**Background**

A brand that sells travel gadgets online wants a foldable pocket quadcopter with a camera, for selfies and short videos controlled from a phone. It ships in a small mailer. Most returns in this class are for broken rotors, batteries forced in backwards and short flights. The maker is an injection moulder with its own small-stamping and board-assembly lines.

**Goals**

- Folded, with any detachable bumpers off, it fits in 160 x 40 x 36 mm.
- It weighs at most 130 g ready to fly, without bumpers.
- It hovers for 0.13 h on a removable 3.7 V battery, drawing at most 25 W.
- The battery is changed without tools, can't go in the wrong way round, and charges outside the aircraft.
- The camera gives 720p video and can be set by hand anywhere from level to straight down.
- Bumpers that go on without tools keep the blades off a wall met from any side.
- It takes a microSD card, 15 x 11 x 1 mm, that the owner can remove.

**Constraints**

- Volume is 50,000 a year.
- Unit cost is at most 30 USD, packed, for a shelf price of 99 USD.
- Each rotor and its support carry 0.5 N of lift.
- The power control withstands a 5 N press.
- A rotor support that is forced past its open position with 10 N at its outer end stays usable.
- It is used in dry air at 5 to 35 °C.
- It survives a 1 m drop in its mailer.
- The battery passes UN 38.3 and IEC 62133-2.
- Moulds may have at most one side slide each. Final assembly is by hand.

# The design

**What the numbers ask for**

The energy comes first: 25 W for 0.13 h is 3.25 Wh, or 880 mAh at 3.7 V. A 900 mAh cell, of which 90% is used, would last 7.5 minutes at an estimated 6.5 A, under the 7.8 asked. So I take a 950 mAh pouch cell, 8.3 x 74 x 18.5 mm and 23.8 g. The mass budget is 117 g, so each of four rotors lifts 29 g in hover. Everything else has to fold round that cell inside 160 x 40 x 36 mm.

**Folding four rotors into a bar**

A rigid frame with useful rotors is about 200 mm square, so the arms must fold. I make the body a bar, 145 x 36 x 32 mm, with a bay in each side. Four arms swing 90 degrees on upright hinges near its ends and form an H when open.

The motor and its drive put each rotor 45.9 mm from its hinge. Stowed, two rotors on one side are then 40.2 mm apart. Blades that don't overlap would be 20 mm long, or about 27 mm in a body of the full 160 mm. Ideal hover power goes as one over the radius, so even 27 mm blades cost over a third more power and break the 25 W limit. I use a 37.5 mm radius and let the blades overlap. The rear rotor shafts are 1.9 mm longer, so the rear blades stow above the front ones. The rear arms fold first.

The cell stands on edge between the bays. Laid flat between them, its 18.5 mm and the 4.3 mm of walls beside it need 22.8 mm, while two 10.2 mm arms leave 19.6 mm of the permitted 40. Laid flat under the arms, it would take the height from 32 to over 40 mm.

**A motor that lies down**

The rotor needs about 2.4 mN m at 12,400 rpm in hover. A brushed coreless motor, 8 x 20 mm, gives 3.7 V / 6,700 rad/s = 0.55 mN m per ampere. Driving the propeller directly would take 4.4 A, above the motor's 3 A. An upright motor also doesn't fit: the bay is 19.8 mm high.

So the motor lies along the arm and drives the rotor through a bevel pair of 9 and 25 teeth. At 3 A it gives about 1.57 mN m after friction. Times 2.78, at 90% efficiency, that is 3.9 mN m at the rotor, against the 2.4 needed.

Flat brushless motors would do without gears, but each needs a three-phase controller. The 30 USD limit decides for brushed motors with one transistor each.

The rotor shaft is 1.49 mm stainless steel in two bought sintered bronze bushes. Lift presses the acetal wheel and a shim against the upper bush, which sets the mesh. At rest a flange lands on the lower bush after 0.12 mm, before the teeth go tight. The pinion is nylon.

In hover the winding loses 1.88² x 0.32 = 1.1 W. Six slots over the motor let the downwash in, and two openings underneath let it out.

**Hinges that stay open**

Each arm turns on a hollow post moulded on the frame. A lift of 0.5 N at 45.9 mm is 23 N mm, which journals near the arm's underside and top take with a few newtons each.

A key on the post stops the open arm. The arm's room for it spans 130 degrees and the key 39, which leaves 91 degrees of swing; a rib stops the folded arm at 90. The room and the detent notches are symmetrical, so one pair of arm moulds serves all four corners. That also serves the cost.

A U of 0.4 mm stainless strip at each end of the body holds two arms, with an estimated 65 mN m each. The rotor's reaction is 3.9 mN m at most. Lock buttons would add pieces and moulds for no gain here.

**Three mouldings on four screws**

The frame carries the hinges and the battery well. The deck forms the bays' ceiling and carries the boards. The top shell covers both. Four 1.7 mm screws run up through the hinge posts into the shell, which they enter by 5.2 mm, and clamp all three.

These are ABS mouldings: 50,000 a year pays for the tools, and ABS takes the gloss finish of frame and shell. Frame and deck open straight up and down. The shell's single slide forms the nose window and the camera's notch together. Walls have draft, and the jambs and ends of the bays, where mould halves shut on each other, lean 3 degrees.

**Battery without mistakes**

The pack goes in from below. A rib on its nose end, 2.5 mm off centre, fits a slot at that end only. Two sprung acetal catches are pinched together to release it. The case is flame-retardant ABS, welded shut, with a fuse and protection board inside. Two gold-plated bronze springs press on the board's pads, and 20 AWG leads take the current to the flight board.

**Camera and bumpers**

A bought 720p module sits in a 10 mm wide housing on two trunnions, between stops at 0 and 90 degrees. A rubber pad, squeezed about 0.3 mm, holds the angle.

Each bumper has two prongs that snap into the arm's end. Its band covers 148 degrees and reaches 43 mm from the rotor's axis, 5.5 mm beyond the blade tips. There are two mirrored kinds, each for one front arm and the rear arm diagonally opposite, so that every band turns outwards. With one kind for the front and one for the rear, both right-hand bands would turn towards the aircraft's middle, and a wall met there a few degrees off head-on or tail-on would reach the blades first. Each kind fits any arm, so a leaflet in the box shows where it goes.

The bands are 8 mm tall. At 4 mm their upper edges would lie level with the rear blades or below them, and a thin ledge or a finger could reach those. At 8 mm they end 0.8 mm above the rear blades' highest point, while their lower edges and the spokes suit the front ones. The stowage doesn't suffer, since bumpers come off for folding.

**Leads, assembly and service**

Two leads per motor run inside the arm, round the post and up through a slot in the deck, with a slack bow for the fold. The slots are open at the deck's ends, and the arm's lead exit is open at its seam, so a motor goes in and out with its plug on. The camera's ribbon has a loop for the tilt.

The frame takes the sensor, camera and detent springs, then the finished arms and their O-rings. The deck goes over them, then the boards and plugs, then the shell. Propellers, battery and bumpers follow. For service, four rubber feet come out and bare the main screws.

**Check against the brief**

- Folded size: met, 145 x 36 x 32 mm.
- Mass: met on the budget, 117 g of 130. Bumpers add about 6 g.
- Hover time and power: not shown yet, even without bumpers. An estimated 6.5 A is 24 W, and 0.9 x 0.95 Ah / 6.5 A is 7.9 minutes, just over the 7.8 asked. That is barely enough on an estimated current, so the current in hover must be measured before the cell's size is fixed. With bumpers on, both are missed on paper: their 6 g raise the current to 6.5 A x (123/117)^1.5, or about 7 A, which is 26 W and lasts 7.3 minutes. The buyer must be asked whether both limits hold with bumpers on; if so, about 5 g must come off.
- Battery change and keying: met, without tools, and a reversed pack lies 4 mm out of line with its well. Outside charging: missed. The removed pack's pads are within reach, but the charger is still to be designed, and the model doesn't have it. Its cradle, its contacts for the two power pads and the thermistor's, and its charging circuit have to be worked out.
- Camera: met, 720p and 0 to 90 degrees.
- Bumpers: a wall meets a band 5.5 mm before the blades from any side, but how far the 1 mm band bends in a collision isn't shown and has to be worked out. Whether 0.8 mm above the rear blades also keeps a finger off them is to be tested with a probe finger from the side. Above, below and between the bands the rotors stay open, and a finger can reach the blades there. That hazard stays open: the bumpers must close those gaps, or the buyer be asked whether a warning will do.
- Memory card: met. It ends flush in the side and is pushed in to free it.
- 0.5 N of lift: met. The 23 N mm at the hinge would stress even the post's hollow 4 mm journal to only 4 MPa, and ABS yields near 40. The propeller's grip is about 30 N.
- 5 N press: met. Across the 21 mm between mounts it bends a 10 mm strip of the 0.8 mm board to about 25 MPa, and FR4 bears over 300.
- 10 N past open: to be tested. The key bears 156 N, which is 23 MPa on its flank and about 40 MPa in bending at its root, and the arm's wall beside it is only about 1 mm thick. I expect a slight set at 10 N and little left at 15 N, so the key's root and that wall must be thickened first.
- 5 to 35 °C: to be tested. The motors may run 40 K above the air, which is warm for ABS. At 35 °C that is 75 °C: creep at the motors and bushes has to be worked out, or the arms moulded in PC/ABS.
- Drop in the mailer: to be tested. The stowed blades lie within the body's 36 mm width.
- UN 38.3 and IEC 62133-2: to be tested.
- Moulds and hand assembly: met, with one slide at most.
- Cost: not costed; pieces, moulds, assembly and packing must be priced against the 30 USD. Brushed motors, shared arm moulds and four main screws serve it.

One more weak spot is lift on a nearly flat cell: an estimated 37 g per rotor is only 1.3 times the weight. The voltage at which the controller must land it is still to be worked out.

design.py (build123d, millimetres) builds the pieces and their assembly, and ends with product, the parts list, where each made piece names the folder of its shop programs. Its other words: bodies: what moves as one, the first standing still; joins: how the copies of a body hold; joints: a tree, each at 0 in the pose drawn; after: joints that move first; holds_by: the pair that keeps a setting, or hand, or load; loose: taken away before the rest moves; lifted: off the floor for this move; stops: copies that meet at the end of a range; couples: gears, screws, belts and cables; springs: their two ends; cables: drawn only; order: each copy with the way it comes from, and how far; show: about six seconds of the product at work; comes_out: pulls right out; bends: pressed aside as the other moves; yearly: how many are made in a year; spec: the ratings, loads, sizes and flows of such a product; aside: pushed off its place meanwhile; drives: what moves each axis; tools: tool points with their payload; balances: it walks, flies, swims or balances. Part 1 of 2:

FILE: design.py
"""The nose points to -y, the drone's left side to +x."""
from functools import cache
from math import acos, asin, atan, atan2, copysign, cos, degrees, hypot, pi, radians, sin, tan

from build123d import *


# Body
LENGTH, WIDTH, HEIGHT, SPAN = 145, 36, 32, 141
CORNER_R, SHOULDER_R, CROWN_R, BELLY_R = 5.5, 4.8, 95, 4.8
BELLY, SEAM, SILL = 0.8, 6.3, 3  # heights of the belly, the seam round nose and tail, and the bays' sills
WALL, FLOOR, RIB = 1.2, 1.1, 1
SKIN_DRAFT, DRAFT = 1, 0.6
SHUT_DRAFT, VENT_DRAFT = 3, 5  # edges of openings, along which the mould's halves shut on each other
ROOT_R, GATE_ROOM = 0.5, 0.7  # the radius at the roots of walls, and the room for a gate's vestige where pieces slide
BAY_END, BAY_TOP, JAMB, TONGUE_R = 60, 22.8, 15, 2.5  # the jamb is where nose and tail walls end beside an arm, and the tongue hangs over its root
BUTTON_Y, BUTTON_D, BUTTON_DISH, BUTTON_TRAVEL, BUTTON_FLANGE = 30.5, 10.2, 5.5, 0.25, (-1.6, -2.55)  # the travel is the switch's longest, 0.15 +/- 0.1
LAMP_YS, LAMP_HOLE = (10.5, 15.5, 20.5), 1.2
WINDOW_Z, WINDOW_W, WINDOW_H = 25.8, 4.2, 2
CARD_X, CARD_Y, CARD_Z, CARD_NOTCH = -2.6, -38, 24.4, 13
CARD_PUSH, CARD_SCOOP = 1.5, 12  # the card is pushed this far in to free it
SPINE_X, SPINE_TOP, SPINE_END = 6, 8.7, 58.6  # inner face, seam and end of the bays' back walls
SCOOP_R, VENT_Y, VENT_W, VENT_Z, BEAD_ZS = 6.5, 16, 7, 15, (10.8, 13)
FLOW_Y, FLOW_D, FLOW_Z, STATUS_AT, STATUS_Z = 46, 5, 6, (3.8, -50.5), 5.3
DECK_TOP, DECK_GAP = BAY_TOP + RIB, 0.15
FLOW_SCREW, MODULE_T, ANTENNA_D, ANTENNA_CLIP = (0, 53.6), 0.6, 1.13, (-14.7, -12)
LEAD_HOLE, LEAD_SLOT, TAIL_HOLE, RIBBON_Y = (7.8, 67.3), 2.6, (0, 66), -58.2

# Thread-forming screws: diameter, pilot hole, clearance hole, head, boss
SMALL, SMALL_PILOT, SMALL_CLEAR, SMALL_HEAD, SMALL_BOSS = 1.4, 1.1, 1.6, 2.7, 3.1
MAIN, MAIN_PILOT, MAIN_CLEAR, MAIN_HEAD, MAIN_BOSS = 1.7, 1.35, 1.9, 3.2, 3.6

# Arm hinges
HINGE_X, HINGE_Y, FOLD = 12.6, 66, 90
POST_FOOT_D, POST_D, JOURNAL_D, POST_BORE, PLAY = 5.8, 5.4, 4, 3.5, 0.2
POST_SEAT, POST_STEP, POST_TOP, SLEEVE_D, SLEEVE_Z, SHELL_SEAT = 10.2, 11.4, 15.8, 6.2, 14.1, 17
KEY_R, KEY_ANGLES, KEY_TOP, RING_CORD = 4.4, (26, 65), 8.1, 1  # the key's flanks, from the open arm toward the folded one
DETENT_T, DETENT_H, DETENT_R, DETENT_X, DETENT_Y, DETENT_Z = 0.4, 5.5, 1.6, 6.85, 58.9, 4.1
DETENT_RAMP, DETENT_FLAT, DETENT_TAIL, DETENT_KEY, DETENT_RIB, NOTCH_R = 40, 0.4, 0.5, (1.2, 1), 60.45, 1.9

# Arms, measured from the hinge axis and the arm's middle plane
ARM_W, ARM_H, ARM_Z, ARM_WALL, ROOT_WALL = 10.2, 10, 8.2, 1.1, 1.5
ARM_TOP_R, ARM_BOTTOM_R, ARM_TIP_R = 1.6, 3.2, 1.1
TIP, ROTOR = SPAN / 2 - HINGE_X, 45.9
SLOT_FIRST, SLOT_PITCH, SLOTS, SLOT_W, SLOT_L = 21.2, 3.1, 6, 1, 4.8
SOCKET_W, SOCKET_H, SOCKET_R, COLLAR_D, COLLAR_TOP = 5.4, 5, 0.7, 6.2, 6
ARM_SCREWS, ARM_SEAT, SOCKET_DEPTH = [(10, 0), (53, 0)], -3.6, 7.7
SOCKET_ROOM, SOCKET_FLARE = 6, (0.3, 1)  # the socket's width inside, and the depths between which it widens
ROOT_END, ROOT_STEP = KEY_R + 1.4, 1.6  # the seam steps up at the root
MOTOR_WALL, AIR_RIB, OUTLET_W, OUTLETS = 0.9, 4.4, 5.6, [(13.5, 15.5), (20.3, 34.1)]  # the air's way round the motor and out below

# Drives: 820 coreless motor, bevel pair, shaft in two bushes
MOTOR_D, MOTOR_L, MOTOR_SHAFT, MOTOR_NOSE, MOTOR_FACE = 8, 20, 1, 3.4, ROTOR - 7.6
MOTOR_PAD_D, MOTOR_PAD, MOTOR_PAD_ROOM, MOTOR_PAD_BORE, LEAD_D = 7, 1.5, 1.2, 3.6, 0.8
MODULE, PINION_TEETH, WHEEL_TEETH, PRESSURE = 0.3, 9, 25, 20
SHIFT, ADDENDUM, DEDENDUM = 0.3, 0.9, 1.45  # in modules
PINION_BACKLASH, WHEEL_BACKLASH = 0.02, 0.16  # the teeth stay free when the shaft drops by its end play
TOE, HEEL, WHEEL_BACK, WHEEL_FOOT, PINION_BACK = 2.55, 4.15, 2.75, -1.2, 7.2  # from the cones' apex
WHEEL_D, WHEEL_HUB, PINION_HUB = 7.5, 3.4, 3.4
BUSH_BORE, BUSH_D, BUSH_L, BUSH_ZS, WASHER_T = 1.5, 4, 2, (-3.9, 2.95), 0.2  # ISO 2795; the lift holds wheel and shim against the upper bush, which sets the mesh
SHAFT_D, SHAFT_FOOT, KNURL_D, KNURL_TOP, GRIP = 1.49, -3.7, 1.6, 6, 0.03
FLANGE_D, END_PLAY = 2.6, 0.12
FLANGE_ZS = (BUSH_ZS[0] + BUSH_L + END_PLAY - SHAFT_FOOT, WHEEL_FOOT - SHAFT_FOOT)
SPIGOT_D, SPIGOT_L, PROP_GRIP = 1.35, 4.7, 0.01  # a propeller goes on and comes off with about 30 N
FRONT_SHAFT, REAR_SHAFT = 14.7, 16.6  # the rear blades stow over the front ones

# Propellers. A row: radius, leading edge, trailing edge, pitch in degrees, camber, thickness
PROP_R, HUB_D, HUB_H, HUB_BORE_L, BLADE_Z, BLADE_LAND, PIP_D, PIP_TOP = 37.5, 4.6, 5.2, 4.6, 3.8, 0.5, 1.8, 6
BLADE = [(1, 1.8, -1.8, 16, 0, 1.8), (3.2, 3, -2.7, 18, 0.2, 1.4), (6.5, 5.3, -3.6, 22, 0.4, 1.1), (14, 5, -5.4, 21, 0.6, 1.1),
         (PROP_R - 1.2, 3.9, -3.7, 15, 0.4, 0.9), (PROP_R - 0.3, 3.6, -3.4, 15, 0.3, 0.9), (PROP_R, 2.9, -2.7, 15, 0.2, 0.9)]

# Guards, measured from the rotor axis and the arm's middle plane
GUARD_R, BAND_T, BAND_H, BAND_Z, GUARD_SPLIT = 42, 1, 8, 11.1, 8.9  # the band passes the tops of the rear blades
GUARD_AIM, GUARD_HALF, NUB_STEP, SPOKE_STEP = 23, 74, 31, 62
SPOKE_T, SPOKE_H, SPOKE_RISE_R, SPOKE_FLARE = 1, (3.2, 2.1), 15, 5
SPOKE_ROOTS = [((11.5, -4.8), 4), ((11.6, 4.4), 4), ((6.5, 5.7), 2.8)]  # where each spoke leaves the collar, and its width there
CHEEK_L, CHEEK_H, GUARD_FOOT_W, GUARD_FOOT_T, GUARD_PULL = 8.2, 5, 6.5, 2, 35
PRONG_T, BARB, BARB_LAND = 1, 0.4, 0.15  # each prong springs 0.3 aside; the guard clicks on and pulls off with about 6 N

# Camera, measured from its trunnions
CAMERA_W, CAMERA_R, CAMERA_TOP, CAMERA_BACK, CAMERA_Y, TILT = 10, 5.4, 10.7, 2.4, -67, 90
LENS_Z, LENS_D, BEZEL_D, BEZEL_DEPTH = 5, 4.8, 6.6, 0.35
CAMERA_RIM, CAMERA_WALL, SENSOR_W = CAMERA_W / 2 - WALL, 1.1, 6.5
TRUNNION_D, STOP_D, STOP_R, STOP_ANGLE, RIBBON_ANGLE, SIDE_GAP = 3, 1.8, 4.2, -20, 40, 0.15
PAD, PAD_R = (3, 4, 1.5), 0.6

# Battery pack
PACK_LIFT = 0.3  # the pack can go this much past latching
PACK_W, PACK_NOSE, PACK_TAIL, PACK_TOP, PACK_WALL, PACK_END, PACK_SEAM, PACK_GAP = 11.7, -42.1, 38.1, BAY_TOP - PACK_LIFT, 1.05, 1.15, 1.8, 0.2
PACK_KEY_X, PACK_KEY, PACK_KEY_L, PACK_KEY_GAP = 2.5, 1.4, 1, 0.3  # a rib on the nose end lets the pack in one way round only, and takes the gates
EAR_X, EAR_W, EAR_TOP, EAR_JAMB = 14, 14.6, 6.4, 12.9
THUMB_X, THUMB_L, THUMB_W, THUMB_Z, CATCH_TRAVEL, CATCH_BITE = 12.1, 3.6, 10, 0.2, 1.3, 0.9
CELL, CELL_Y, LIP_H, TUB_R = (8.3, 74, 18.5), -3.25, 0.4, 0.9  # the case leaves the cell 0.9 to 1.3 to swell, and 0.75 on its width
SPRING_D, SPRING_WIRE, SPRING_L, SPRING_FREE, SPRING_COILS, SPRING_Z = 2.4, 0.3, THUMB_X - THUMB_L / 2 - PACK_W / 2, 6.2, 6, 3.4  # 2.6 to 4.5 N
PACK_BOARD, PACK_BOARD_R, PACK_BOARD_Y, CELL_TAB_Y = (9, 19.2, 0.8), 0.5, 36.7, -7.4
TERMINAL_X, TERMINAL_Z = 2.5, 7.2
CONTACT_T, CONTACT_W, CONTACT_R, CONTACT_Y, CONTACT_LEAN, CONTACT_LEAD = 0.4, 3.2, 0.8, 39.6, 28, 40
CONTACT_SCREW_Y, CONTACT_Z, CONTACT_STEM, CONTACT_FOOT, CONTACT_TAG = 42.4, 20.7, 4.3, (4, 1.4), 4.6  # the foot's width, and how far it reaches ahead of its screw
POWER_LEAD_D, POWER_Y, POWER_HOLE = 1.6, 52.3, 1.3  # 20 AWG

# Boards
BOARD_W, BOARD_L, BOARD_T, BOARD_R, BOARD_Y, BOARD_Z = 28, 76, 0.8, 1.5, 18, 25.4
MOUNTS, MOUNT_HOLE, MOUNT_D, MOUNT_TOP = [(x, BOARD_Y + y) for y in (-18, 18) for x in (-10.5, 10.5)], 4.2, 5.8, 27.2
MOTOR_PITCH, MOTOR_SOCKET = 1.5, (9.1, 33.9)  # Molex Pico-Lock 504050, one at each corner; from the board's middle
SOCKET_PITCH, PIN_HOLE = 1.25, 0.5  # Molex PicoBlade 53048
SOCKETS = {"status": (5.6, -7.5, 2), "video": (0, -32.5, 4), "flow": (0, 20.2, 4)}  # x and y from the board's middle, and pins; each mouth faces the nearer end
SWITCH, SWITCH_TOP, BAROMETER_AT, FOAM, FOAM_R = (4.2, 3.2, 1.6), 2.5, (0, -6), (5, 5, 4), 1
VIDEO, VIDEO_Y, VIDEO_Z, VIDEO_SCREWS = (30, 28, MODULE_T), -42, 25.8, [(9.5, -31.5), (-9.5, -52.5)]
NOSE_LAMP_Y, LED_D, GLUE = -64.4, 3, 0.06

# Corners: side, end, the angle at which the propeller stands, and its sense seen from above (1: anticlockwise)
CORNERS = {"FL": (1, -1, 45, -1), "FR": (-1, -1, 130, 1), "RL": (1, 1, -45, 1), "RR": (-1, 1, 34, -1)}
HINGES = [(sx * HINGE_X, sy * HINGE_Y) for sx, sy, *_ in CORNERS.values()]
BOARD_TOP, ARM_FOOT, ARM_HEAD = BOARD_Z + BOARD_T, ARM_Z - ARM_H / 2, ARM_Z + ARM_H / 2
ADD, CUT, KEEP = Mode.ADD, Mode.SUBTRACT, Mode.INTERSECT
FAR = 100  # a cut that runs right out of the piece


def lean(height, angle=DRAFT):
    return height * tan(radians(angle))


def polar(r, angle):
    return r * cos(radians(angle)), r * sin(radians(angle))


def rectangle(plane, u0, u1, v0, v1, r=0):
    with BuildSketch(plane) as sketch:
        with Locations(((u0 + u1) / 2, (v0 + v1) / 2)):
            RectangleRounded(abs(u1 - u0), abs(v1 - v0), r) if r else Rectangle(abs(u1 - u0), abs(v1 - v0))
    return sketch.sketch


def circles(plane, points, d):
    with BuildSketch(plane) as sketch:
        with Locations(*points):
            Circle(d / 2)
    return sketch.sketch


def polygon(plane, points):
    with BuildSketch(plane) as sketch:
        with BuildLine():
            Polyline(*points, close=True)
        make_face()
    return sketch.sketch


def level(z0, z1):
    """The sketch plane at z0 that faces z1, and the sign that y has on it."""
    way = 1 if z1 > z0 else -1
    return Plane((0, 0, z0), x_dir=(1, 0, 0), z_dir=(0, 0, way)), way


def pad(x0, x1, y0, y1, z0, z1, mode=ADD, r=0, draft=DRAFT):
    """A rib, pad or pocket that narrows from z0 to z1."""
    plane, way = level(z0, z1)
    extrude(rectangle(plane, x0, x1, way * y0, way * y1, r), abs(z1 - z0), taper=draft, mode=mode)


def boss(points, d, z0, z1, mode=ADD, draft=DRAFT):
    """Round bosses or holes that narrow from z0 to z1."""
    plane, way = level(z0, z1)
    extrude(circles(plane, [(x, way * y) for x, y in points], d), abs(z1 - z0), taper=draft, mode=mode)


def hole(points, d, z0, z1, lead=0.25, draft=0):
    """Holes from z0 to z1, with a lead-in at z0."""
    boss(points, d, z0, z1, CUT, draft)
    boss(points, d + 2 * lead, z0, z0 + (1.2 if z1 > z0 else -1.2) * lead, CUT, 45)


def round_roots(builder, z, x, y):
    """Rounds the roots of the walls that meet a floor or roof at z, within x and y of its middle."""
    roots = builder.edges().filter_by_position(Axis.Z, z - 0.01, z + 0.01)
    fillet(roots.filter_by_position(Axis.X, -x, x).filter_by_position(Axis.Y, -y, y), ROOT_R)


def sector(at, r, a0, a1, z0, z1, mode=ADD):
    """A slice of a disc that narrows upward."""
    with BuildSketch(Plane.XY.offset(z0)) as sketch:
        with BuildLine():
            rim = CenterArc(at, r, min(a0, a1), abs(a1 - a0))
            Polyline(rim @ 1, at, rim @ 0)
        make_face()
    extrude(sketch.sketch, z1 - z0, taper=DRAFT, mode=mode)


def turned(points, mode=ADD):
    """An outline of (radius, z), revolved about z."""
    revolve(polygon(Plane.XZ, points), Axis.Z, mode=mode)


def bent_strip(plane, start, heading, steps, t, r):
    """The edge view of a strip: each step is a straight length and the bend after it."""
    with BuildSketch(plane) as sketch:
        with BuildLine():
            ends = []
            for side in (t / 2, -t / 2):
                at, way = Vector(start) + Vector(polar(side, heading + 90)), heading
                first = at
                for length, bend in steps:
                    at = Line(at, at + Vector(polar(length, way))) @ 1
                    if bend:
                        at = JernArc(at, polar(1, way), r + t / 2 - (side if bend > 0 else -side), bend) @ 1
                        way += bend
                ends.append((first, at))
            for a, b in zip(*ends):
                Line(a, b)
        make_face()
    return sketch.sketch


# ---- Body ----

@cache
def shell_skin(inset=0):
    with BuildPart() as skin:
        pad(-WIDTH / 2 + inset, WIDTH / 2 - inset, -LENGTH / 2 + inset, LENGTH / 2 - inset, SEAM, HEIGHT + 1, r=CORNER_R - inset, draft=SKIN_DRAFT)
        extrude(circles(Plane.XZ, [(0, HEIGHT - CROWN_R)], 2 * (CROWN_R - inset)).rotate(Axis((0, 0, HEIGHT - CROWN_R), (0, 1, 0)), 90), FAR, both=True, mode=KEEP)
        fillet(skin.faces().sort_by(Axis.Z)[-1].edges(), SHOULDER_R - inset)
    return skin.part


@cache
def belly_skin(inset=0):
    with BuildPart() as skin:
        pad(-WIDTH / 2 + inset, WIDTH / 2 - inset, -LENGTH / 2 + inset, LENGTH / 2 - inset, SEAM, BELLY + inset, r=CORNER_R - inset, draft=SKIN_DRAFT)
        fillet(skin.edges().group_by(Axis.Z)[0], BELLY_R - inset)
    return skin.part


@cache
def shell_openings():
    """Bays, arm notches and card notch: all open toward the seam."""
    stop = HINGE_Y + ARM_W / 2 + PLAY / 2 + lean(ARM_Z, SKIN_DRAFT)
    with BuildPart() as tool:
        bay = [(HINGE_Y, 0), (HINGE_Y, ARM_HEAD + PLAY), (BAY_END + lean(BAY_TOP - ARM_HEAD - PLAY, SHUT_DRAFT), ARM_HEAD + PLAY), (BAY_END, BAY_TOP)]
        with BuildSketch(Plane.YZ):
            Polygon(*bay, *[(-y, z) for y, z in bay[::-1]], align=None)
            fillet(vertices().group_by(Axis.Y)[1].sort_by(Axis.X)[1:3], TONGUE_R)
            fillet(vertices().group_by(Axis.Y)[-1], 1.5)
        extrude(amount=FAR, both=True)
        pad(-FAR, FAR, -stop, stop, 0, ARM_HEAD + PLAY, draft=SKIN_DRAFT)
        for sx in (1, -1):
            pad(sx * (JAMB - lean(SEAM, SHUT_DRAFT)), sx * FAR, -FAR, FAR, 0, ARM_HEAD + PLAY, draft=SHUT_DRAFT)
        pad(-FAR, 0, CARD_Y - CARD_NOTCH / 2, CARD_Y + CARD_NOTCH / 2, BAY_TOP - 1, VIDEO_Z, draft=8)  # microSD card
    return tool.part


@cache
def camera_notch():
    half = CAMERA_W / 2 + SIDE_GAP + lean(SEAM + CAMERA_TOP)
    with BuildPart() as tool:
        pad(-half, half, -FAR, -BAY_END, 0, SEAM + CAMERA_TOP + SIDE_GAP)
    return tool.part


def window_plane(y):
    return Plane((0, y, WINDOW_Z), x_dir=(1, 0, 0), z_dir=(0, -1, 0))


def window_outline(y, grow=0):
    return rectangle(window_plane(y), -WINDOW_W / 2 - grow, WINDOW_W / 2 + grow, -WINDOW_H / 2 - grow, WINDOW_H / 2 + grow, 0.8 + grow)


@cache
def make_top_shell():
    with BuildPart() as inside:
        # screw bosses that reach down into the deck's sleeves, and ribs that hold the deck down
        boss(HINGES, MAIN_BOSS + 0.1, HEIGHT, SHELL_SEAT)
        hole(HINGES, MAIN_PILOT + 0.05, SHELL_SEAT, HEIGHT - 2.1, draft=DRAFT)
        for sx in (1, -1):
            for y in (-24, 0, 24, 50):
                pad(sx * 15, sx * WIDTH / 2, y - RIB / 2, y + RIB / 2, HEIGHT, DECK_TOP)
        add(shell_skin(WALL / 2), mode=KEEP)
    with BuildPart() as shell:
        add(shell_skin())
        add(shell_skin(WALL), mode=CUT)
        add(shell_openings(), mode=CUT)
        add(camera_notch(), mode=CUT)
        add(inside.part)
        boss([(0, BUTTON_Y)], BUTTON_D + 2 * PLAY, HEIGHT + 1, HEIGHT - 2, CUT, 0)
        boss([(0, y) for y in LAMP_YS], LAMP_HOLE, HEIGHT + 1, HEIGHT - 2, CUT, 0)
        extrude(window_outline(-LENGTH / 2 + 3), 4, mode=CUT)
    return shell.part


@cache
def frame_openings():
    """What the sills, the arm roots and the bays take from the belly's rim."""
    stop = HINGE_Y + ARM_W / 2 + 0.2
    with BuildPart() as tool:
        pad(-FAR, FAR, -stop, stop, SEAM + 1, SILL, draft=SKIN_DRAFT)
        for sx in (1, -1):
            pad(sx * (JAMB - lean(1, SHUT_DRAFT)), sx * FAR, -FAR, FAR, SEAM + 1, SILL, draft=SHUT_DRAFT)
    return tool.part


def pack_key(z0, z1, gap=0, end_gap=0, mode=ADD):
    """The pack's key or, with gaps beside it and at its end, the slot for it"""
    half, reach = PACK_KEY / 2 + gap, PACK_KEY_L + end_gap
    pad(PACK_KEY_X - half, PACK_KEY_X + half, PACK_NOSE - reach, PACK_NOSE + 0.5, z0, z1, mode)


@cache
def battery_well(grow=0):
    gap, x = PACK_GAP + grow, SPINE_X + 0.05 + grow
    with BuildPart() as tool:
        pad(-EAR_X - gap, EAR_X + gap, -EAR_W / 2 - gap, EAR_W / 2 + gap, 0, PACK_SEAM, r=1.2)
        extrude(tool.faces().sort_by(Axis.Z)[-1], EAR_TOP + PACK_LIFT + PACK_GAP + gap - PACK_SEAM, taper=SHUT_DRAFT)
        pad(-x, x, PACK_NOSE - gap, PACK_TAIL + gap, 0, SPINE_TOP + 1, r=1.2)
        pack_key(0, SPINE_TOP + 1, PACK_KEY_GAP + grow, GATE_ROOM + grow)
        # finger scoops under the sills, which bare the thumb pads' sides
        y, z = THUMB_W / 2 + 1.2, SILL - FLOOR + grow
        extrude(polygon(Plane.YZ, [(-y - z, 0), (y + z, 0), (y, z), (-y, z)]), WIDTH / 2, both=True)
    return tool.part


@cache
def contact_room():
    """A notch in the well's tail wall for the battery contacts"""
    with BuildPart() as tool:
        pad(-SPINE_X + 1.1, SPINE_X - 1.1, PACK_TAIL - 1, PACK_TAIL + 2, SPINE_TOP + 1, TERMINAL_Z - 1, draft=SHUT_DRAFT)
    return tool.part


@cache
def make_frame():
    floor, cheek = BELLY + FLOOR - 0.2, CAMERA_W / 2 + SIDE_GAP
    with BuildPart() as pads:
        # sills for the battery catches, pads under the arms, and the camera's cheeks with the stop at 0 degrees
        pad(-WIDTH / 2, WIDTH / 2, -EAR_W / 2 - 1.2, EAR_W / 2 + 1.2, floor, SILL)
        boss(HINGES, 2 * KEY_R + 0.6, floor, SILL)
        boss(HINGES, POST_FOOT_D + 2, floor, ARM_FOOT)
        for sx in (1, -1):
            pad(sx * (cheek - 0.05), sx * (cheek + RIB), -LENGTH / 2, CAMERA_Y + 2.4, floor, SEAM)
            pad(sx * (cheek - 0.05), sx * (cheek + RIB), CAMERA_Y, 0.5 - SPINE_END, floor, SEAM + polar(STOP_R, STOP_ANGLE)[1] - STOP_D / 2)
        add(belly_skin(FLOOR / 4), mode=KEEP)
    with BuildPart() as frame:
        add(belly_skin())
        add(belly_skin(FLOOR), mode=CUT)
        add(frame_openings(), mode=CUT)
        # back walls of the bays, round the battery well and its key's slot, with rounded roots
        pad(-SPINE_X - FLOOR, SPINE_X + FLOOR, PACK_NOSE - 1.3, PACK_TAIL + 1.3, floor, SPINE_TOP)
        pack_key(floor, SPINE_TOP, PACK_KEY_GAP + RIB, GATE_ROOM + RIB)
        for sx, sy, *_ in CORNERS.values():
            pad(sx * (SPINE_X - 0.1), sx * (SPINE_X + FLOOR), PACK_TAIL if sy > 0 else PACK_NOSE, sy * SPINE_END, floor, SPINE_TOP)
        round_roots(frame, BELLY + FLOOR, SPINE_X + 2, SPINE_END + 1)
        add(pads.part)
        for sx, sy, *_ in CORNERS.values():
            pad(sx * (SPINE_X + 0.5), sx * (HINGE_X - ARM_W / 2 + 0.06), sy * 12, sy * 13.2, floor, SPINE_TOP)  # stops the folded arm
            # seat of the detent spring
            pad(sx * 4.1, sx * (SPINE_X + 0.5), sy * (SPINE_END - RIB), sy * (SPINE_END + 0.1), floor, SPINE_TOP)
            pad(sx * (SPINE_X - 0.1), sx * (SPINE_X + FLOOR), sy * (SPINE_END - 0.5), sy * 60, floor, DETENT_Z)
        for sy in (1, -1):
            pad(-3, 3, sy * (DETENT_Y + DETENT_T / 2), sy * DETENT_RIB, floor, SPINE_TOP)
            pad(-0.6, 0.6, sy * (DETENT_Y - 1.2), sy * (DETENT_Y + 0.5), floor, DETENT_Z + DETENT_KEY[1])
        add(contact_room(), mode=CUT)
        # hinge posts, hollow for the main screws, each with a key that stops the open arm
        boss(HINGES, POST_FOOT_D, floor, KEY_TOP)
        boss(HINGES, POST_D, floor, POST_STEP)
        for sx, sy, *_ in CORNERS.values():
            sector((sx * HINGE_X, sy * HINGE_Y), KEY_R, *(90 - 90 * sx - sx * sy * a for a in KEY_ANGLES), SILL - 0.1, KEY_TOP)
        boss(HINGES, JOURNAL_D + 2 * lean(POST_TOP - 0.3 - POST_STEP), POST_STEP, POST_TOP - 0.3)
        boss(HINGES, JOURNAL_D, POST_TOP - 0.3, POST_TOP, draft=45)
        boss(HINGES, POST_BORE + 0.1, 0, POST_SEAT, CUT)
        boss(HINGES, MAIN_CLEAR, POST_TOP, POST_SEAT, CUT)
        # camera notch, with the lower halves of the trunnion seats
        pad(-cheek - 0.08, cheek + 0.08, -FAR, CAMERA_Y + CAMERA_R + 0.3, SEAM + 1, 0, CUT)
        extrude(circles(Plane.YZ, [(CAMERA_Y, SEAM)], TRUNNION_D + PLAY), cheek + 1.5, both=True, mode=CUT)
        # seats of the flow sensor and the status lamp
        boss([FLOW_SCREW], SMALL_BOSS + 0.1, floor, FLOW_Z)
        hole([FLOW_SCREW], SMALL_PILOT, FLOW_Z, floor + 0.2)
        boss([(0, FLOW_Y)], FLOW_D + 2, floor, SILL)
        boss([(0, FLOW_Y)], FLOW_D, SILL, 0, CUT, 0)
        boss([STATUS_AT], 5, floor, STATUS_Z)
        hole([STATUS_AT], LED_D + GLUE, STATUS_Z, 0, 0.15)
        add(battery_well(), mode=CUT)
    return frame.part


@cache
def deck_vents():
    """The finger scoop and two vents in the back wall of each bay. They widen upward, and are open through the deck."""
    spread = lean(DECK_TOP + 1 - VENT_Z, VENT_DRAFT)
    with BuildPart() as tool:
        pad(SPINE_X - 0.2 - spread, SPINE_X + 1.05 + spread, -SPINE_END, SPINE_END, DECK_TOP + 1, VENT_Z - 1, draft=VENT_DRAFT)
        with BuildSketch(Plane.YZ):
            with Locations((0, BAY_TOP + 0.5)):
                Circle(SCOOP_R)
            for y in (-VENT_Y, VENT_Y):
                Polygon((y - VENT_W / 2, VENT_Z), (y + VENT_W / 2, VENT_Z), (y + VENT_W / 2 + 0.6, DECK_TOP + 2), (y - VENT_W / 2 - 0.6, DECK_TOP + 2), align=None)
        extrude(amount=WIDTH / 2, mode=KEEP)
        mirror(about=Plane.YZ)
    return tool.part


@cache
def make_deck():
    """The bays' ceiling and back walls. It closes the hinges and the camera's seats, and lifts off with the boards on it"""
    inset = WALL + lean(DECK_TOP - SEAM, SKIN_DRAFT) + DECK_GAP
    cheek, under = CAMERA_W / 2 + SIDE_GAP, BAY_TOP + 0.2
    ends = {-1: inset - LENGTH / 2, 1: LENGTH / 2 - inset + DECK_GAP - GATE_ROOM}  # the gate is at the tail
    with BuildPart() as deck:
        pad(-WIDTH / 2 + inset, WIDTH / 2 - inset, ends[-1], ends[1], BAY_TOP, DECK_TOP, r=CORNER_R - inset)
        for sx in (1, -1):
            pad(sx * (SPINE_X - 0.2), sx * (SPINE_X + 1.05), -SPINE_END, SPINE_END, under, SPINE_TOP)
            for sy in (1, -1):
                pad(sx * (SPINE_X - 0.2), sx * (SPINE_X + 1.05), sy * (SPINE_END - 1), sy * 60.2, under, DETENT_Z + DETENT_H + 0.05)  # holds the detent spring down
        pad(-SPINE_X - 0.3, SPINE_X + 0.3, PACK_NOSE - 1.25, PACK_NOSE, under, SPINE_TOP)
        boss(HINGES, SLEEVE_D + 0.2, under, SLEEVE_Z)  # sleeves that sit on the hinge posts and squeeze the O-rings
        round_roots(deck, BAY_TOP, HINGE_X + SLEEVE_D / 2 + 0.2, HINGE_Y + 1)
        for sx in (1, -1):
            for sy in (1, -1):
                pad(sx * (cheek - 0.05), sx * (cheek + 1.25), sy * SPINE_END, ends[sy] - sy * 0.1, under, 11.5)
            stop = CAMERA_Y + polar(STOP_R, STOP_ANGLE + TILT)[0] - STOP_D / 2  # the camera's stop when it looks down
            pad(sx * (cheek - 0.05), sx * (cheek + 1.25), ends[-1] + 0.1, stop + 0.12, under, SEAM + 0.05)
        pack_key(SPINE_TOP - 1, BAY_TOP, PACK_KEY_GAP, GATE_ROOM, CUT)
        extrude(circles(Plane.YZ, [(CAMERA_Y, SEAM)], TRUNNION_D + PLAY), cheek + 1.5, both=True, mode=CUT)
        add(deck_vents(), mode=CUT)
        for y in (-VENT_Y, VENT_Y):  # two beads under each vent
            extrude(circles(Plane.XZ.offset(y), [(sx * (SPINE_X + 0.65), z) for sx in (1, -1) for z in BEAD_ZS], 0.95), VENT_W / 2, both=True)
        # the battery contacts' pedestal, with a rib that parts and clocks them
        half, y = TERMINAL_X + CONTACT_FOOT[0] / 2, CONTACT_SCREW_Y
        pad(-half, half, y - SMALL_BOSS / 2, y + SMALL_BOSS / 2, under, CONTACT_Z)
        pad(CONTACT_FOOT[0] - half, half - CONTACT_FOOT[0], y - SMALL_BOSS / 2, y + CONTACT_TAG, under, CONTACT_Z - 0.8)
        hole([(sx * TERMINAL_X, y) for sx in (1, -1)], SMALL_PILOT, CONTACT_Z, DECK_TOP, 0.15)
        # the sleeves' bores
        boss(HINGES, MAIN_BOSS + 0.4, DECK_TOP, SHELL_SEAT, CUT)
        boss(HINGES, JOURNAL_D + PLAY, SLEEVE_Z, POST_TOP, CUT, 0)
        boss(HINGES, MAIN_CLEAR, POST_TOP, SHELL_SEAT, CUT, 0)
        # posts for the boards, the antenna's clip and the nose lamp's cradle
        for side in (1, -1):
            x, y = ANTENNA_CLIP[0] + side * (ANTENNA_D / 2 - 0.05), ANTENNA_CLIP[1]
            pad(x, x + side * RIB, y - 2, y + 2, DECK_TOP, DECK_TOP + 1.3)
        for points, top in ((MOUNTS, MOUNT_TOP), (VIDEO_SCREWS, VIDEO_Z)):
            boss(points, SMALL_BOSS, DECK_TOP, top)
            hole(points, SMALL_PILOT, top, BAY_TOP, 0.15)
        pad(-2.7, 2.7, NOSE_LAMP_Y - 3, NOSE_LAMP_Y - 1.05, DECK_TOP, WINDOW_Z)
        extrude(circles(window_plane(NOSE_LAMP_Y), [(0, 0)], LED_D + GLUE), 4, mode=CUT)
        # slots from the ends, into which the plugged leads are laid; windows for the status lamp's plug, the ribbon and the power leads
        for x, y in [TAIL_HOLE, *((sx * LEAD_HOLE[0], sy * LEAD_HOLE[1]) for sx, sy, *_ in CORNERS.values())]:
            pad(x - LEAD_SLOT / 2, x + LEAD_SLOT / 2, y - copysign(LEAD_SLOT / 2, y), copysign(FAR, y), DECK_TOP, BAY_TOP, CUT, 1.2)
        pad(0.6, SPINE_X - 0.4, STATUS_AT[1] - 2, STATUS_AT[1] + 2, DECK_TOP, BAY_TOP, CUT, 0.6)
        pad(-4, 4, RIBBON_Y - 1, RIBBON_Y + 1, DECK_TOP, BAY_TOP, CUT, 0.6)
        pad(-4, 4, POWER_Y - 3.3, POWER_Y + 1.7, DECK_TOP, BAY_TOP, CUT, 0.6)
        boss([(-WIDTH / 2 - 2, CARD_Y)], CARD_SCOOP, DECK_TOP, BAY_TOP, CUT)  # room for a fingertip at the memory card
    return deck.part


@cache
def make_power_button():
    """Its top is z = 0. The stem stands on the switch, and the flange stays 0.3 clear of the shell's roof, so that the shell can't hold the switch down."""
    r, stem = BUTTON_D / 2, BOARD_TOP + SWITCH_TOP - (HEIGHT - 0.1)
    high, low = BUTTON_FLANGE
    with BuildPart() as button:
        turned([(0, -0.25), (BUTTON_DISH / 2 - 0.3, -0.25), (BUTTON_DISH / 2, 0), (r - 0.3, 0), (r, -0.3), (r, high), (r + 1, high), (r + 1, low), (r - 1, low), (r - 1.05, -1.2),
                (0.9, -1.2), (0.8, stem), (0, stem)])
    return button.part


@cache
def make_light_guide():
    """Three pipes on a bar, which is glued to the shell's roof at z = 0. The pipes' play takes up the scatter of their pitch."""
    pins = [(0, y - LAMP_YS[1]) for y in LAMP_YS]
    with BuildPart() as guide:
        pad(-1.5, 1.5, pins[0][1] - 1.5, pins[-1][1] + 1.5, 0, -1.1, r=0.8)
        boss(pins, LAMP_HOLE - PLAY, 0, WALL - 0.3, draft=0)
        boss(pins, LAMP_HOLE - PLAY, WALL - 0.3, WALL - 0.1, draft=20)
        boss(pins, 1.8, -1.1, -3.3, draft=3)
    return guide.part


@cache
def make_nose_window():
    """z = 0 lies against the inside of the nose."""
    with BuildPart() as window:
        pad(-WINDOW_W / 2 - 1, WINDOW_W / 2 + 1, -WINDOW_H / 2 - 0.4, WINDOW_H / 2 + 0.4, 0, -1, r=0.8)
        pad(-WINDOW_W / 2 + 0.02, WINDOW_W / 2 - 0.02, -WINDOW_H / 2 + 0.02, WINDOW_H / 2 - 0.02, 0, WALL - 0.1, r=0.8, draft=0)
    return window.part


@cache
def make_foot():
    """A rubber plug for a screw well; z = 0 is level with the belly."""
    r = POST_BORE / 2 + 0.15
    with BuildPart() as foot:
        turned([(0, -BELLY), (r - 0.5, -BELLY), (r, -0.3), (r, 2.4), (r - 0.4, 3), (0, 3)])
    return foot.part


def detent_steps():
    """From the tip of one leg to the tip of the other."""
    r = DETENT_R + DETENT_T / 2
    leg = HINGE_Y - DETENT_Y - r - 2 * r * sin(radians(DETENT_RAMP)) - DETENT_FLAT * cos(radians(DETENT_RAMP))
    return [(DETENT_TAIL, 2 * DETENT_RAMP), (DETENT_FLAT, -DETENT_RAMP), (leg, 90), (2 * (DETENT_X - r), 90), (leg, -DETENT_RAMP), (DETENT_FLAT, 2 * DETENT_RAMP), (DETENT_TAIL, 0)]


def detent_nose():
    """How far from the drone's middle the spring's noses reach."""
    return DETENT_X + DETENT_T / 2 + (2 * DETENT_R + DETENT_T) * (1 - cos(radians(DETENT_RAMP))) + DETENT_FLAT * sin(radians(DETENT_RAMP))


@cache
def make_detent_spring():
    """A U of spring strip. Each leg's nose presses with 6.5 N into a notch of a lower arm shell, which it leaves at about 65 mN m"""
    r = DETENT_R + DETENT_T / 2
    tip = Vector(r - detent_nose() + DETENT_T / 2, HINGE_Y - DETENT_Y) + Vector(polar(r, 180 - DETENT_RAMP)) + Vector(polar(DETENT_TAIL, 90 - DETENT_RAMP))
    with BuildPart() as spring:
        extrude(bent_strip(Plane.XY, tip, 270 - DETENT_RAMP, detent_steps(), DETENT_T, DETENT_R), DETENT_H, dir=(0, 0, 1))
        pad(-DETENT_KEY[0] / 2, DETENT_KEY[0] / 2, -1, 1, 0, DETENT_KEY[1], CUT, draft=0)
    return spring.part


# ---- Arms ----

@cache
def arm_skin(way, inset=0):
    """The upper (way 1) or lower (way -1) half of an arm."""
    plane, half = level(0, way)[0], ARM_W / 2 - inset
    with BuildPart() as skin:
        with BuildSketch(plane):
            with Locations((TIP, 0)):
                SlotCenterToCenter(2 * TIP, 2 * half)
        extrude(amount=ARM_H / 2 - inset, taper=SKIN_DRAFT)
        fillet(skin.edges().group_by(Axis.Z)[-(way > 0)], (ARM_TOP_R if way > 0 else ARM_BOTTOM_R) - inset)
        pad(-FAR, TIP - inset, -FAR, FAR, 0, way * ARM_H, KEEP, draft=SKIN_DRAFT)
        if not inset:
            fillet([e for e in skin.faces().sort_by(Axis.X)[-1].edges() if abs(e.center().Z) > 0.1], ARM_TIP_R)
    return skin.part


@cache
def guard_socket():
    """It widens behind its mouth, so that the guard's prongs can spring aside as their barbs pass the screw boss"""
    mouth, room = (rectangle(Plane.YZ.offset(TIP - depth), -w / 2, w / 2, -SOCKET_H / 2, SOCKET_H / 2, SOCKET_R) for depth, w in zip(SOCKET_FLARE, (SOCKET_W, SOCKET_ROOM)))
    with BuildPart() as tool:
        extrude(mouth, FAR / 4)
        loft([mouth, room], ruled=True)
        extrude(room, -2 * ARM_WALL)
    return tool.part


@cache
def detent_notches(way):
    """The lower shell's notches, above (way 1) or below (way -1) the arm's middle plane"""
    with BuildPart() as tool:
        centre = HINGE_X - detent_nose() + NOTCH_R - 0.05  # the nose bears on both edges of its notch, and not on the floor
        boss([polar(centre, a) for a in (180 - FOLD, 180, 180 + FOLD)], 2 * NOTCH_R + 0.12, way * (ARM_H / 2 + 1), 0)
    return tool.part


@cache
def lead_way():
    """The way out of the upper shell for the motor's leads. It is open at the seam, so that the shell comes down over leads that have their plug on"""
    with BuildPart() as tool:
        pad(-ARM_W / 2 - 1, -2.9, -1.1, 1.1, ARM_H / 2 + 1, ROOT_STEP, draft=3)
    return tool.part


@cache
def root_step(gap=0):
    """The share of the upper half that goes to the lower shell, as a roof over the key's room"""
    with BuildPart() as tool:
        pad(-FAR / 4, ROOT_END - lean(ARM_H / 2) + gap, -ARM_W, ARM_W, 0, ROOT_STEP, draft=3)
    return tool.part


def arm_half(way):
    """What both shells of an arm have: the wall, the root, the motor's cradles and the guard socket."""
    deep, half, tail = way * (ARM_H / 2 - ARM_WALL / 2), ARM_W / 2, MOTOR_FACE - MOTOR_L - MOTOR_PAD_ROOM
    with BuildPart() as ribs:
        # the rib behind the motor and its two cradles; in the upper shell they are narrow, so that the air passes along the can
        y, z = (AIR_RIB / 2, AIR_RIB / 2) if way > 0 else (half, 0)
        for x in (tail - WALL / 2, MOTOR_FACE - MOTOR_L + 1, SLOT_FIRST + SLOT_PITCH * (SLOTS - 1.5)):
            pad(x - WALL / 2, x + WALL / 2, -y, y, deep, z)
        pad(MOTOR_FACE, MOTOR_FACE + WALL, -half, half, deep, 0)
        for sy in (1, -1):  # rails that guide the guard's prongs for their whole length
            pad(TIP - SOCKET_DEPTH, TIP, sy * (SMALL_BOSS / 2 - 0.05), sy * (SOCKET_W / 2 + 0.1), deep, way * SOCKET_H / 2)
            if way < 0:
                pad(TIP - ARM_WALL - 1.6, TIP, sy * SOCKET_W / 2, sy * half, deep, 0)
        pad(-half - 1, 2.4, -half - 1, half + 1, deep, 0)
        boss([(0, 0)], ARM_W - 2 * ROOT_WALL, 0, deep, CUT)
        pad(0, 3, ROOT_WALL - half + 0.1, half - ROOT_WALL - 0.1, 0, deep, CUT)
        if way < 0:  # the block in which the post's key runs
            pad(-half, ROOT_END, -half, half, deep, 0)
        add(arm_skin(way, ARM_WALL / 2), mode=KEEP)
        extrude(circles(Plane.YZ.offset(MOTOR_FACE - MOTOR_L), [(0, 0)], MOTOR_D + GRIP), MOTOR_L, mode=CUT)
        extrude(circles(Plane.YZ.offset(MOTOR_FACE - MOTOR_L - 3), [(0, 0)], 4), MOTOR_L + 5, mode=CUT)
    with BuildPart() as shell:
        add(arm_skin(way))
        add(arm_skin(way, ARM_WALL), mode=CUT)
        with BuildSketch(Plane.YZ.offset(tail)):  # the walls are hollowed where the can comes near them
            SlotOverall(ARM_W - 2 * MOTOR_WALL, ARM_H - 2 * MOTOR_WALL)
        extrude(amount=MOTOR_FACE - tail, mode=CUT)
        add(ribs.part)
        add(guard_socket(), mode=CUT)
        add(lead_way() if way > 0 else detent_notches(-1), mode=CUT)
    return shell.part


@cache
def make_upper_arm():
    top = ARM_H / 2
    with BuildPart() as arm:
        add(arm_half(1))
        add(root_step(0.05), mode=CUT)
        boss([(0, 0)], JOURNAL_D + PLAY, top, 0, CUT, 0)
        for k in range(SLOTS):
            x = SLOT_FIRST + k * SLOT_PITCH
            pad(x - SLOT_W / 2, x + SLOT_W / 2, -SLOT_L / 2, SLOT_L / 2, top, top - ARM_WALL - 0.2, CUT, 0.3)
        # collar with the upper bush's seat
        boss([(ROTOR, 0)], COLLAR_D, top - 0.5, COLLAR_TOP, draft=4)
        boss([(ROTOR, 0)], COLLAR_D, top - 0.5, BUSH_ZS[1] + 0.1)
        hole([(ROTOR, 0)], BUSH_D - GRIP, BUSH_ZS[1] + 0.1, BUSH_ZS[1] + BUSH_L, 0.15)
        boss([(ROTOR, 0)], BUSH_BORE + 0.4, COLLAR_TOP, BUSH_ZS[1] + BUSH_L, CUT, 0)
        # screw bosses; the guard's barbs hook behind the square one
        x, half = ARM_SCREWS[1][0], SMALL_BOSS / 2
        boss(ARM_SCREWS[:1], SMALL_BOSS, top - 0.5, ARM_SEAT + RIB)
        pad(x - half, x + half, -half, half, top - 0.5, ARM_SEAT + RIB)
        hole(ARM_SCREWS, SMALL_PILOT, ARM_SEAT + RIB, top - 1.2, 0.15)
    return arm.part


@cache
def hinge_window(grow=0):
    """The lower arm's bore, and the room in which the post's key swings"""
    with BuildPart() as tool:
        boss([(0, 0)], POST_FOOT_D + PLAY + 2 * grow, -ARM_H / 2, 0)
        sector((-grow, 0), KEY_R + PLAY / 2 + 2 * grow, -KEY_ANGLES[1], KEY_ANGLES[1], -ARM_H / 2, 0)
    return tool.part


@cache
def make_lower_arm():
    floor = ARM_WALL / 2 - ARM_H / 2
    with BuildPart() as roof:  # it ties the stop's flank to the arm, and bears on the post
        add(arm_skin(1))
        add(root_step(), mode=KEEP)
        add(detent_notches(1), mode=CUT)
        boss([(0, 0)], POST_D + PLAY, ROOT_STEP, 0, CUT)
    with BuildPart() as cheeks:  # beside the key's room the underside is square, so that a full wall ties the stop's flank to the arm
        half = ARM_W / 2 - 0.05
        pad(0, KEY_R, -half, half, 0, -ARM_H / 2, draft=SKIN_DRAFT)
        fillet(cheeks.edges().group_by(Axis.Z)[0].filter_by(Axis.X), ROOT_R)
        add(detent_notches(-1), mode=CUT)
    with BuildPart() as arm:
        add(arm_half(-1))
        add(roof.part)
        add(cheeks.part)
        boss([(0, 0)], POST_FOOT_D + 2.2, floor + 1.2, -ARM_H / 2)  # a flat ring that bears on the frame
        add(hinge_window(), mode=CUT)
        # seat of the lower bush, and sunk screw seats that pilot the upper shell's bosses
        boss([(ROTOR, 0)], COLLAR_D, floor + 0.2, BUSH_ZS[0] + BUSH_L - 0.1)
        boss(ARM_SCREWS, SMALL_HEAD + 2.2, floor + 0.2, ARM_SEAT + RIB)
        pad(ROTOR + 2, ARM_SCREWS[1][0] - 1.6, -1.6, 1.6, floor, ARM_SEAT + RIB)
        boss(ARM_SCREWS[:1], SMALL_HEAD + 2.1, ARM_SEAT + RIB, ARM_SEAT + RIB + 0.6)
        boss(ARM_SCREWS[:1], SMALL_BOSS + 0.1, 0.1, ARM_SEAT + RIB, CUT)
        hole([(ROTOR, 0)], BUSH_D - GRIP, BUSH_ZS[0] + BUSH_L - 0.1, BUSH_ZS[0], 0.15)
        boss(ARM_SCREWS, SMALL_HEAD + 0.3, -ARM_H / 2, ARM_SEAT, CUT)
        boss(ARM_SCREWS, SMALL_CLEAR, ARM_SEAT, ARM_SEAT + RIB, CUT, 0)
        for sy in (1, -1):  # tabs that line the shells up at the tip
            pad(TIP - ARM_WALL - 1.55, TIP - ARM_WALL - 0.1, sy * SOCKET_ROOM / 2, sy * (ARM_W / 2 - ARM_WALL - 0.04), 0, 1.2, draft=3)
        # outlets for the downwash that comes in through the upper shell's slots
        for x0, x1 in OUTLETS:
            pad(x0, x1, -OUTLET_W / 2, OUTLET_W / 2, -ARM_H / 2, floor + 1.2, CUT, 0.6)
    return arm.part

def bevel_section(teeth, mate, shift, backlash, z):
    """The section of a straight bevel gear at z from its apex. The flanks are spherical involutes."""
    cone, reach = atan2(teeth, mate), MODULE * hypot(teeth, mate) / 2
    base = asin(sin(cone) * cos(radians(PRESSURE)))
    tip, root = cone + atan(MODULE * (ADDENDUM + shift) / reach), cone - atan(MODULE * (DEDENDUM - shift) / reach)
    involute = lambda g: acos(cos(g) / cos(base)) / sin(base) - acos(tan(base) / tan(g)) if g > base else 0
    half = (pi / 2 + 2 * shift * tan(radians(PRESSURE)) - backlash / MODULE) / teeth + involute(cone)
    low = max(base, root)
    with BuildSketch(Plane.XY.offset(z)) as sketch:
        with BuildLine():
            for k in range(teeth):
                at = lambda g, side, k=k: polar(z * tan(g), degrees(2 * pi * k / teeth + side * (half - involute(g))))
                for side in (-1, 1):
                    ThreePointArc(at(low, side), at((low + tip) / 2, side), at(tip, side))
                    if low > root:
                        Line(at(root, side), at(low, side))
                Line(at(tip, -1), at(tip, 1))
                Line(at(root, 1), at(root, -1, k + 1))
        make_face()
    return sketch.sketch


@cache
def make_pinion():
    """The cone's apex is the origin. The motor's shaft bottoms in a blind bore that ends short of the teeth"""
    with BuildPart() as pinion:
        loft([bevel_section(PINION_TEETH, WHEEL_TEETH, SHIFT, PINION_BACKLASH, z) for z in (TOE, HEEL)], ruled=True)
        boss([(0, 0)], PINION_HUB, HEEL, PINION_BACK)
        hole([(0, 0)], MOTOR_SHAFT - GRIP, PINION_BACK, ROTOR - MOTOR_FACE - MOTOR_NOSE, 0.15)
    return pinion.part


@cache
def make_bevel_wheel():
    """The cone's apex is the origin, and the teeth face down"""
    with BuildPart() as wheel:
        loft([bevel_section(WHEEL_TEETH, PINION_TEETH, -SHIFT, WHEEL_BACKLASH, z) for z in (0.5, WHEEL_BACK)], ruled=True)
        boss([(0, 0)], WHEEL_D, 0, WHEEL_BACK, KEEP, 0)
        boss([(0, 0)], 2 * TOE, 0, WHEEL_BACK - RIB, CUT, 0)
        boss([(0, 0)], WHEEL_HUB, WHEEL_BACK - RIB, WHEEL_FOOT)
        hole([(0, 0)], KNURL_D - GRIP, WHEEL_FOOT, WHEEL_BACK, 0.15)
    return wheel.part


def shaft_outline(length, d):
    step, r, (low, high) = length - SPIGOT_L, SPIGOT_D / 2, FLANGE_ZS
    return [(0, 0), (SHAFT_D / 2 - 0.15, 0), (d / 2, 0.3), (d / 2, low), (FLANGE_D / 2, low), (FLANGE_D / 2, high), (d / 2, high),
            (d / 2, step), (r, step + 0.1), (r, length - 0.3), (r - 0.15, length), (0, length)]


def rotor_shaft(length):
    """The bevel wheel is pressed down a knurl onto the flange, which also lands on the lower bush. The propeller's knurl still passes the upper bush"""
    with BuildPart() as shaft:
        turned(shaft_outline(length, SHAFT_D))
        boss([(0, 0)], KNURL_D, FLANGE_ZS[1], KNURL_TOP, draft=0)
    return shaft.part


@cache
def make_front_rotor_shaft():
    return rotor_shaft(FRONT_SHAFT)


@cache
def make_rear_rotor_shaft():
    return rotor_shaft(REAR_SHAFT)


@cache
def make_motor_pad():
    """A silicone ring that presses the motor against its front rib and keeps it from turning"""
    with BuildPart() as ring:
        boss([(0, 0)], MOTOR_PAD_D, 0, MOTOR_PAD, draft=0)
        boss([(0, 0)], MOTOR_PAD_BORE, 0, MOTOR_PAD, CUT, 0)
    return ring.part


def blade_line(row):
    """Leading edge, middle and trailing edge of a blade's mean line, as (y, z)."""
    _, lead, trail, pitch, camber, _ = row
    return [(y, BLADE_Z + lean(y, pitch) + rise) for y, rise in ((lead, -camber / 2), ((lead + trail) / 2, camber / 2), (trail, -camber / 2))]


def blade_section(row):
    line, halves = blade_line(row), (BLADE_LAND / 2, row[5] / 2, BLADE_LAND / 2)
    upper, lower = ([(y, z + side * h) for (y, z), h in zip(line, halves)] for side in (1, -1))
    with BuildSketch(Plane.YZ.offset(row[0])) as sketch:
        with BuildLine():
            Spline(*upper)
            Line(upper[2], lower[2])
            Spline(*lower[::-1])
            Line(lower[0], upper[0])
        make_face()
    return sketch.sketch


@cache
def make_propeller_b():
    """Turns anticlockwise seen from above."""
    r = HUB_D / 2
    with BuildPart() as propeller:
        blade = loft([blade_section(row) for row in BLADE], ruled=True)
        add(blade.rotate(Axis.Z, 180))
        turned([(0, 0), (r - 0.3, 0), (r, BLADE_Z - 1.2), (r, BLADE_Z + 1), (r - 0.4, HUB_H), (PIP_D / 2 + 0.2, HUB_H), (PIP_D / 2, PIP_TOP), (0, PIP_TOP)])
        hole([(0, 0)], SPIGOT_D - PROP_GRIP, 0, HUB_BORE_L, 0.2)
    return propeller.part


@cache
def make_propeller_a():
    """Turns clockwise seen from above."""
    with BuildPart() as propeller:
        add(mirror(make_propeller_b(), Plane.XZ, mode=Mode.PRIVATE))
    return propeller.part


def spoke_line(offset_root, offset_rim):
    """Three points (radius, z) of the arc along which the spokes rise to the band."""
    rim = BAND_Z - BAND_H / 2 + SPOKE_H[1] / 2
    return [(SPOKE_RISE_R, offset_root), ((SPOKE_RISE_R + GUARD_R) / 2, 0.25 * rim + (offset_root + offset_rim) / 2), (GUARD_R + 0.2, rim + offset_rim)]


@cache
def guard_foot():
    """A stirrup under the arm, on which the drone lands."""
    x, half = TIP - ROTOR + FLOOR - CHEEK_L + 0.3, ARM_W / 2 + 0.2
    with BuildPart() as foot:
        with BuildSketch(Plane.YZ.offset(x - 1)):
            Polygon((-half - 0.9, 0), (-half - 0.8, -4), (-GUARD_FOOT_W / 2, -ARM_Z), (GUARD_FOOT_W / 2, -ARM_Z), (half + 0.8, -4), (half + 0.9, 0), align=None)
            fillet(vertices().group_by(Axis.Y)[0], 1.8)
            RectangleRounded(2 * half, ARM_H + 0.2, ARM_BOTTOM_R + 0.1, mode=CUT)
        extrude(amount=GUARD_FOOT_T + 2)
        pad(x, x + GUARD_FOOT_T, -ARM_W, ARM_W, 0, -ARM_Z, KEEP)
    return foot.part


def spoke_plan(length, width):
    """A spoke along x, which flares to this width at its root."""
    with BuildSketch() as sketch:
        with BuildLine():
            for side in (1, -1):
                Line((SPOKE_FLARE, side * SPOKE_T / 2), (length, side * SPOKE_T / 2))
                TangentArc((SPOKE_FLARE, side * SPOKE_T / 2), (0, side * width / 2), tangent=(-1, 0))
            Line((0, -width / 2), (0, width / 2))
            Line((length, -SPOKE_T / 2), (length, SPOKE_T / 2))
        make_face()
    return sketch.sketch


def collar_room(grow=0):
    """The arm's end, seen from above, with the collar's play."""
    half = ARM_W / 2 + 0.1 + grow
    return rectangle(Plane.XY, 0, TIP - ROTOR + 0.05 + grow, -half, half, ARM_TIP_R + grow)


@cache
def guard_prongs():
    """They run between the socket's rails, and their barbs snap in behind the arm's square screw boss"""
    root, tip, hook = TIP - ROTOR + 0.5, TIP - ROTOR - SOCKET_DEPTH, ARM_SCREWS[1][0] - ROTOR - SMALL_BOSS / 2 + 0.1
    out = (SOCKET_W - PLAY) / 2
    y = out - PRONG_T
    with BuildPart() as plug:
        section = rectangle(Plane.YZ.offset(tip + 0.6), -out - 0.02, out + 0.02, PLAY / 4 - SOCKET_H / 2, SOCKET_H / 2 - PLAY / 4, SOCKET_R)
        extrude(section, SOCKET_DEPTH)
        extrude(section, -0.6, taper=25)
    with BuildPart() as prongs:
        outline = [(root, out), (tip, out), (tip, y), (hook - BARB - BARB_LAND, y - BARB), (hook - BARB, y - BARB), (hook, y), (root, y)]
        extrude(polygon(Plane.XY, outline), SOCKET_H / 2, both=True, taper=DRAFT)
        add(plug.part, mode=KEEP)
        mirror(about=Plane.XZ)
    return prongs.part


@cache
def make_guard_b():
    with BuildPart() as spokes:
        upper, lower = (spoke_line(side * SPOKE_H[0] / 2, side * SPOKE_H[1] / 2) for side in (1, -1))
        with BuildSketch(Plane.XZ):
            with BuildLine():
                ThreePointArc(*upper)
                ThreePointArc(*lower)
                Line(upper[2], lower[2])
                Polyline(upper[0], (4, upper[0][1]), (4, lower[0][1]), lower[0])
            make_face()
        revolve(axis=Axis.Z)
        with BuildSketch(Plane.XY.offset(-ARM_H)):
            for k, (root, width) in zip((-1, 0, 1), SPOKE_ROOTS):
                run = Vector(polar(GUARD_R + 1, GUARD_AIM + k * SPOKE_STEP)) - Vector(root)
                add(spoke_plan(run.length, width).moved(Location(root, degrees(atan2(run.Y, run.X)))))
            add(collar_room(0.3), mode=CUT)
        extrude(amount=3 * ARM_H, mode=KEEP)
    with BuildPart() as guard:
        # band, with round ends and five nubs
        low, high, out = BAND_Z - BAND_H / 2, BAND_Z + BAND_H / 2, GUARD_R + BAND_T
        slope = lean(high - GUARD_SPLIT)
        with BuildSketch(Plane.XZ.rotated((0, 0, GUARD_AIM - GUARD_HALF))):
            Polygon((GUARD_R + 0.04, low), (out - 0.04, low), (out, GUARD_SPLIT), (out - slope, high), (GUARD_R + slope, high), (GUARD_R, GUARD_SPLIT), align=None)
        revolve(axis=Axis.Z, revolution_arc=2 * GUARD_HALF)
        for side in (1, -1):
            with BuildSketch(Plane((0, 0, BAND_Z), x_dir=polar(side, GUARD_AIM + side * GUARD_HALF + 90), z_dir=polar(1, GUARD_AIM + side * GUARD_HALF))):
                Rectangle(BAND_H - 0.2, 2 * BAND_H)
                with Locations((-BAND_H / 2 - 0.05, 0)):
                    Circle(BAND_H / 2 + 0.03, mode=CUT)
            extrude(amount=out + 1, mode=CUT)
        with BuildSketch(Plane.XY.offset(low + 0.1)):
            with PolarLocations(GUARD_R, 5, GUARD_AIM - 2 * NUB_STEP, 5 * NUB_STEP):
                Polygon((-0.9, -0.35), (0.3, -0.9), (0.3, 0.9), (-0.9, 0.35), align=None)
        extrude(amount=3.8)
        # collar round the arm's end, with its foot and its prongs
        with BuildSketch():
            add(collar_room(FLOOR))
            add(collar_room(), mode=CUT)
            add(rectangle(Plane.XY, TIP - ROTOR + 0.05 + FLOOR - CHEEK_L, FAR, -FAR, FAR), mode=KEEP)
        extrude(amount=CHEEK_H / 2, both=True, taper=DRAFT)
        add(guard_foot())
        add(guard_prongs())
        add(spokes.part)
    return guard.part


@cache
def make_guard_a():
    with BuildPart() as guard:
        add(mirror(make_guard_b(), Plane.XZ, mode=Mode.PRIVATE))
    return guard.part


# ---- Camera ----

def camera_outline(plane, inset=0, front=0):
    """A barrel round the trunnions, with the lens box standing on it; front sets the box's face further back."""
    with BuildSketch(plane) as sketch:
        Circle(CAMERA_R - inset)
        with Locations((-CAMERA_R + inset + front, 0)):
            Rectangle(CAMERA_R + CAMERA_BACK - 2 * inset - front, CAMERA_TOP - inset, align=Align.MIN)
        fillet(sketch.vertices().group_by(Axis.Y)[-1], 0.5)
    return sketch.sketch


def camera_pins(side):
    """A trunnion and a stop pin"""
    for at, d in (((0, 0), TRUNNION_D), (polar(STOP_R, STOP_ANGLE), STOP_D)):
        extrude(circles(Plane.YZ.offset(side * (CAMERA_W / 2 - 0.1)), [at], d), side * 1.25)


def camera_box(x0, x1, inset=0, front=0, mode=ADD):
    """The outline from x0 to x1, with draft."""
    loft([camera_outline(Plane.YZ.offset(x), inset + lean(abs(x - x0)), front) for x in (x0, x1)], ruled=True, mode=mode)


@cache
def lens_opening():
    with BuildPart() as tool:
        face = Plane((0, -CAMERA_R - 1, LENS_Z), x_dir=(1, 0, 0), z_dir=(0, 1, 0))
        extrude(circles(face, [(0, 0)], LENS_D + 0.1), 1.1 + CAMERA_WALL + BEZEL_DEPTH)
        extrude(circles(face, [(0, 0)], BEZEL_D + 0.7), 1 + BEZEL_DEPTH, taper=20)
        extrude(circles(face, [(0, 0)], BEZEL_D + 0.7), -FAR / 4)
    return tool.part


@cache
def ribbon_slot():
    with BuildPart() as tool:
        with BuildSketch(Plane.YZ.offset(-2.8)):
            with Locations(Location(polar(CAMERA_R - 0.5, RIBBON_ANGLE), RIBBON_ANGLE)):
                Rectangle(2, 1.1)
        extrude(amount=CAMERA_W, taper=-SHUT_DRAFT)
    return tool.part


@cache
def make_camera_housing():
    with BuildPart() as housing:
        camera_box(CAMERA_RIM, -CAMERA_W / 2)
        camera_box(CAMERA_RIM, -CAMERA_RIM, CAMERA_WALL, BEZEL_DEPTH, CUT)
        camera_pins(-1)
        add(lens_opening(), mode=CUT)
        add(ribbon_slot(), mode=CUT)
    return housing.part


@cache
def make_camera_lid():
    inside = Plane.YZ.offset(CAMERA_RIM)
    with BuildPart() as lid:
        camera_box(CAMERA_RIM, CAMERA_W / 2)
        camera_pins(1)
        # a finger behind the camera module, and a pilot in the barrel
        extrude(rectangle(inside, 0.05, CAMERA_BACK - CAMERA_WALL - 0.1, LENS_Z - 2, CAMERA_TOP - CAMERA_WALL - 0.6), -2.8)
        with BuildSketch(inside):
            Circle(CAMERA_R - CAMERA_WALL - 0.06)
            Circle(CAMERA_R - CAMERA_WALL - WALL, mode=CUT)
            Rectangle(FAR, FAR, align=(Align.CENTER, Align.MIN), mode=CUT)
        extrude(amount=-1)
    return lid.part
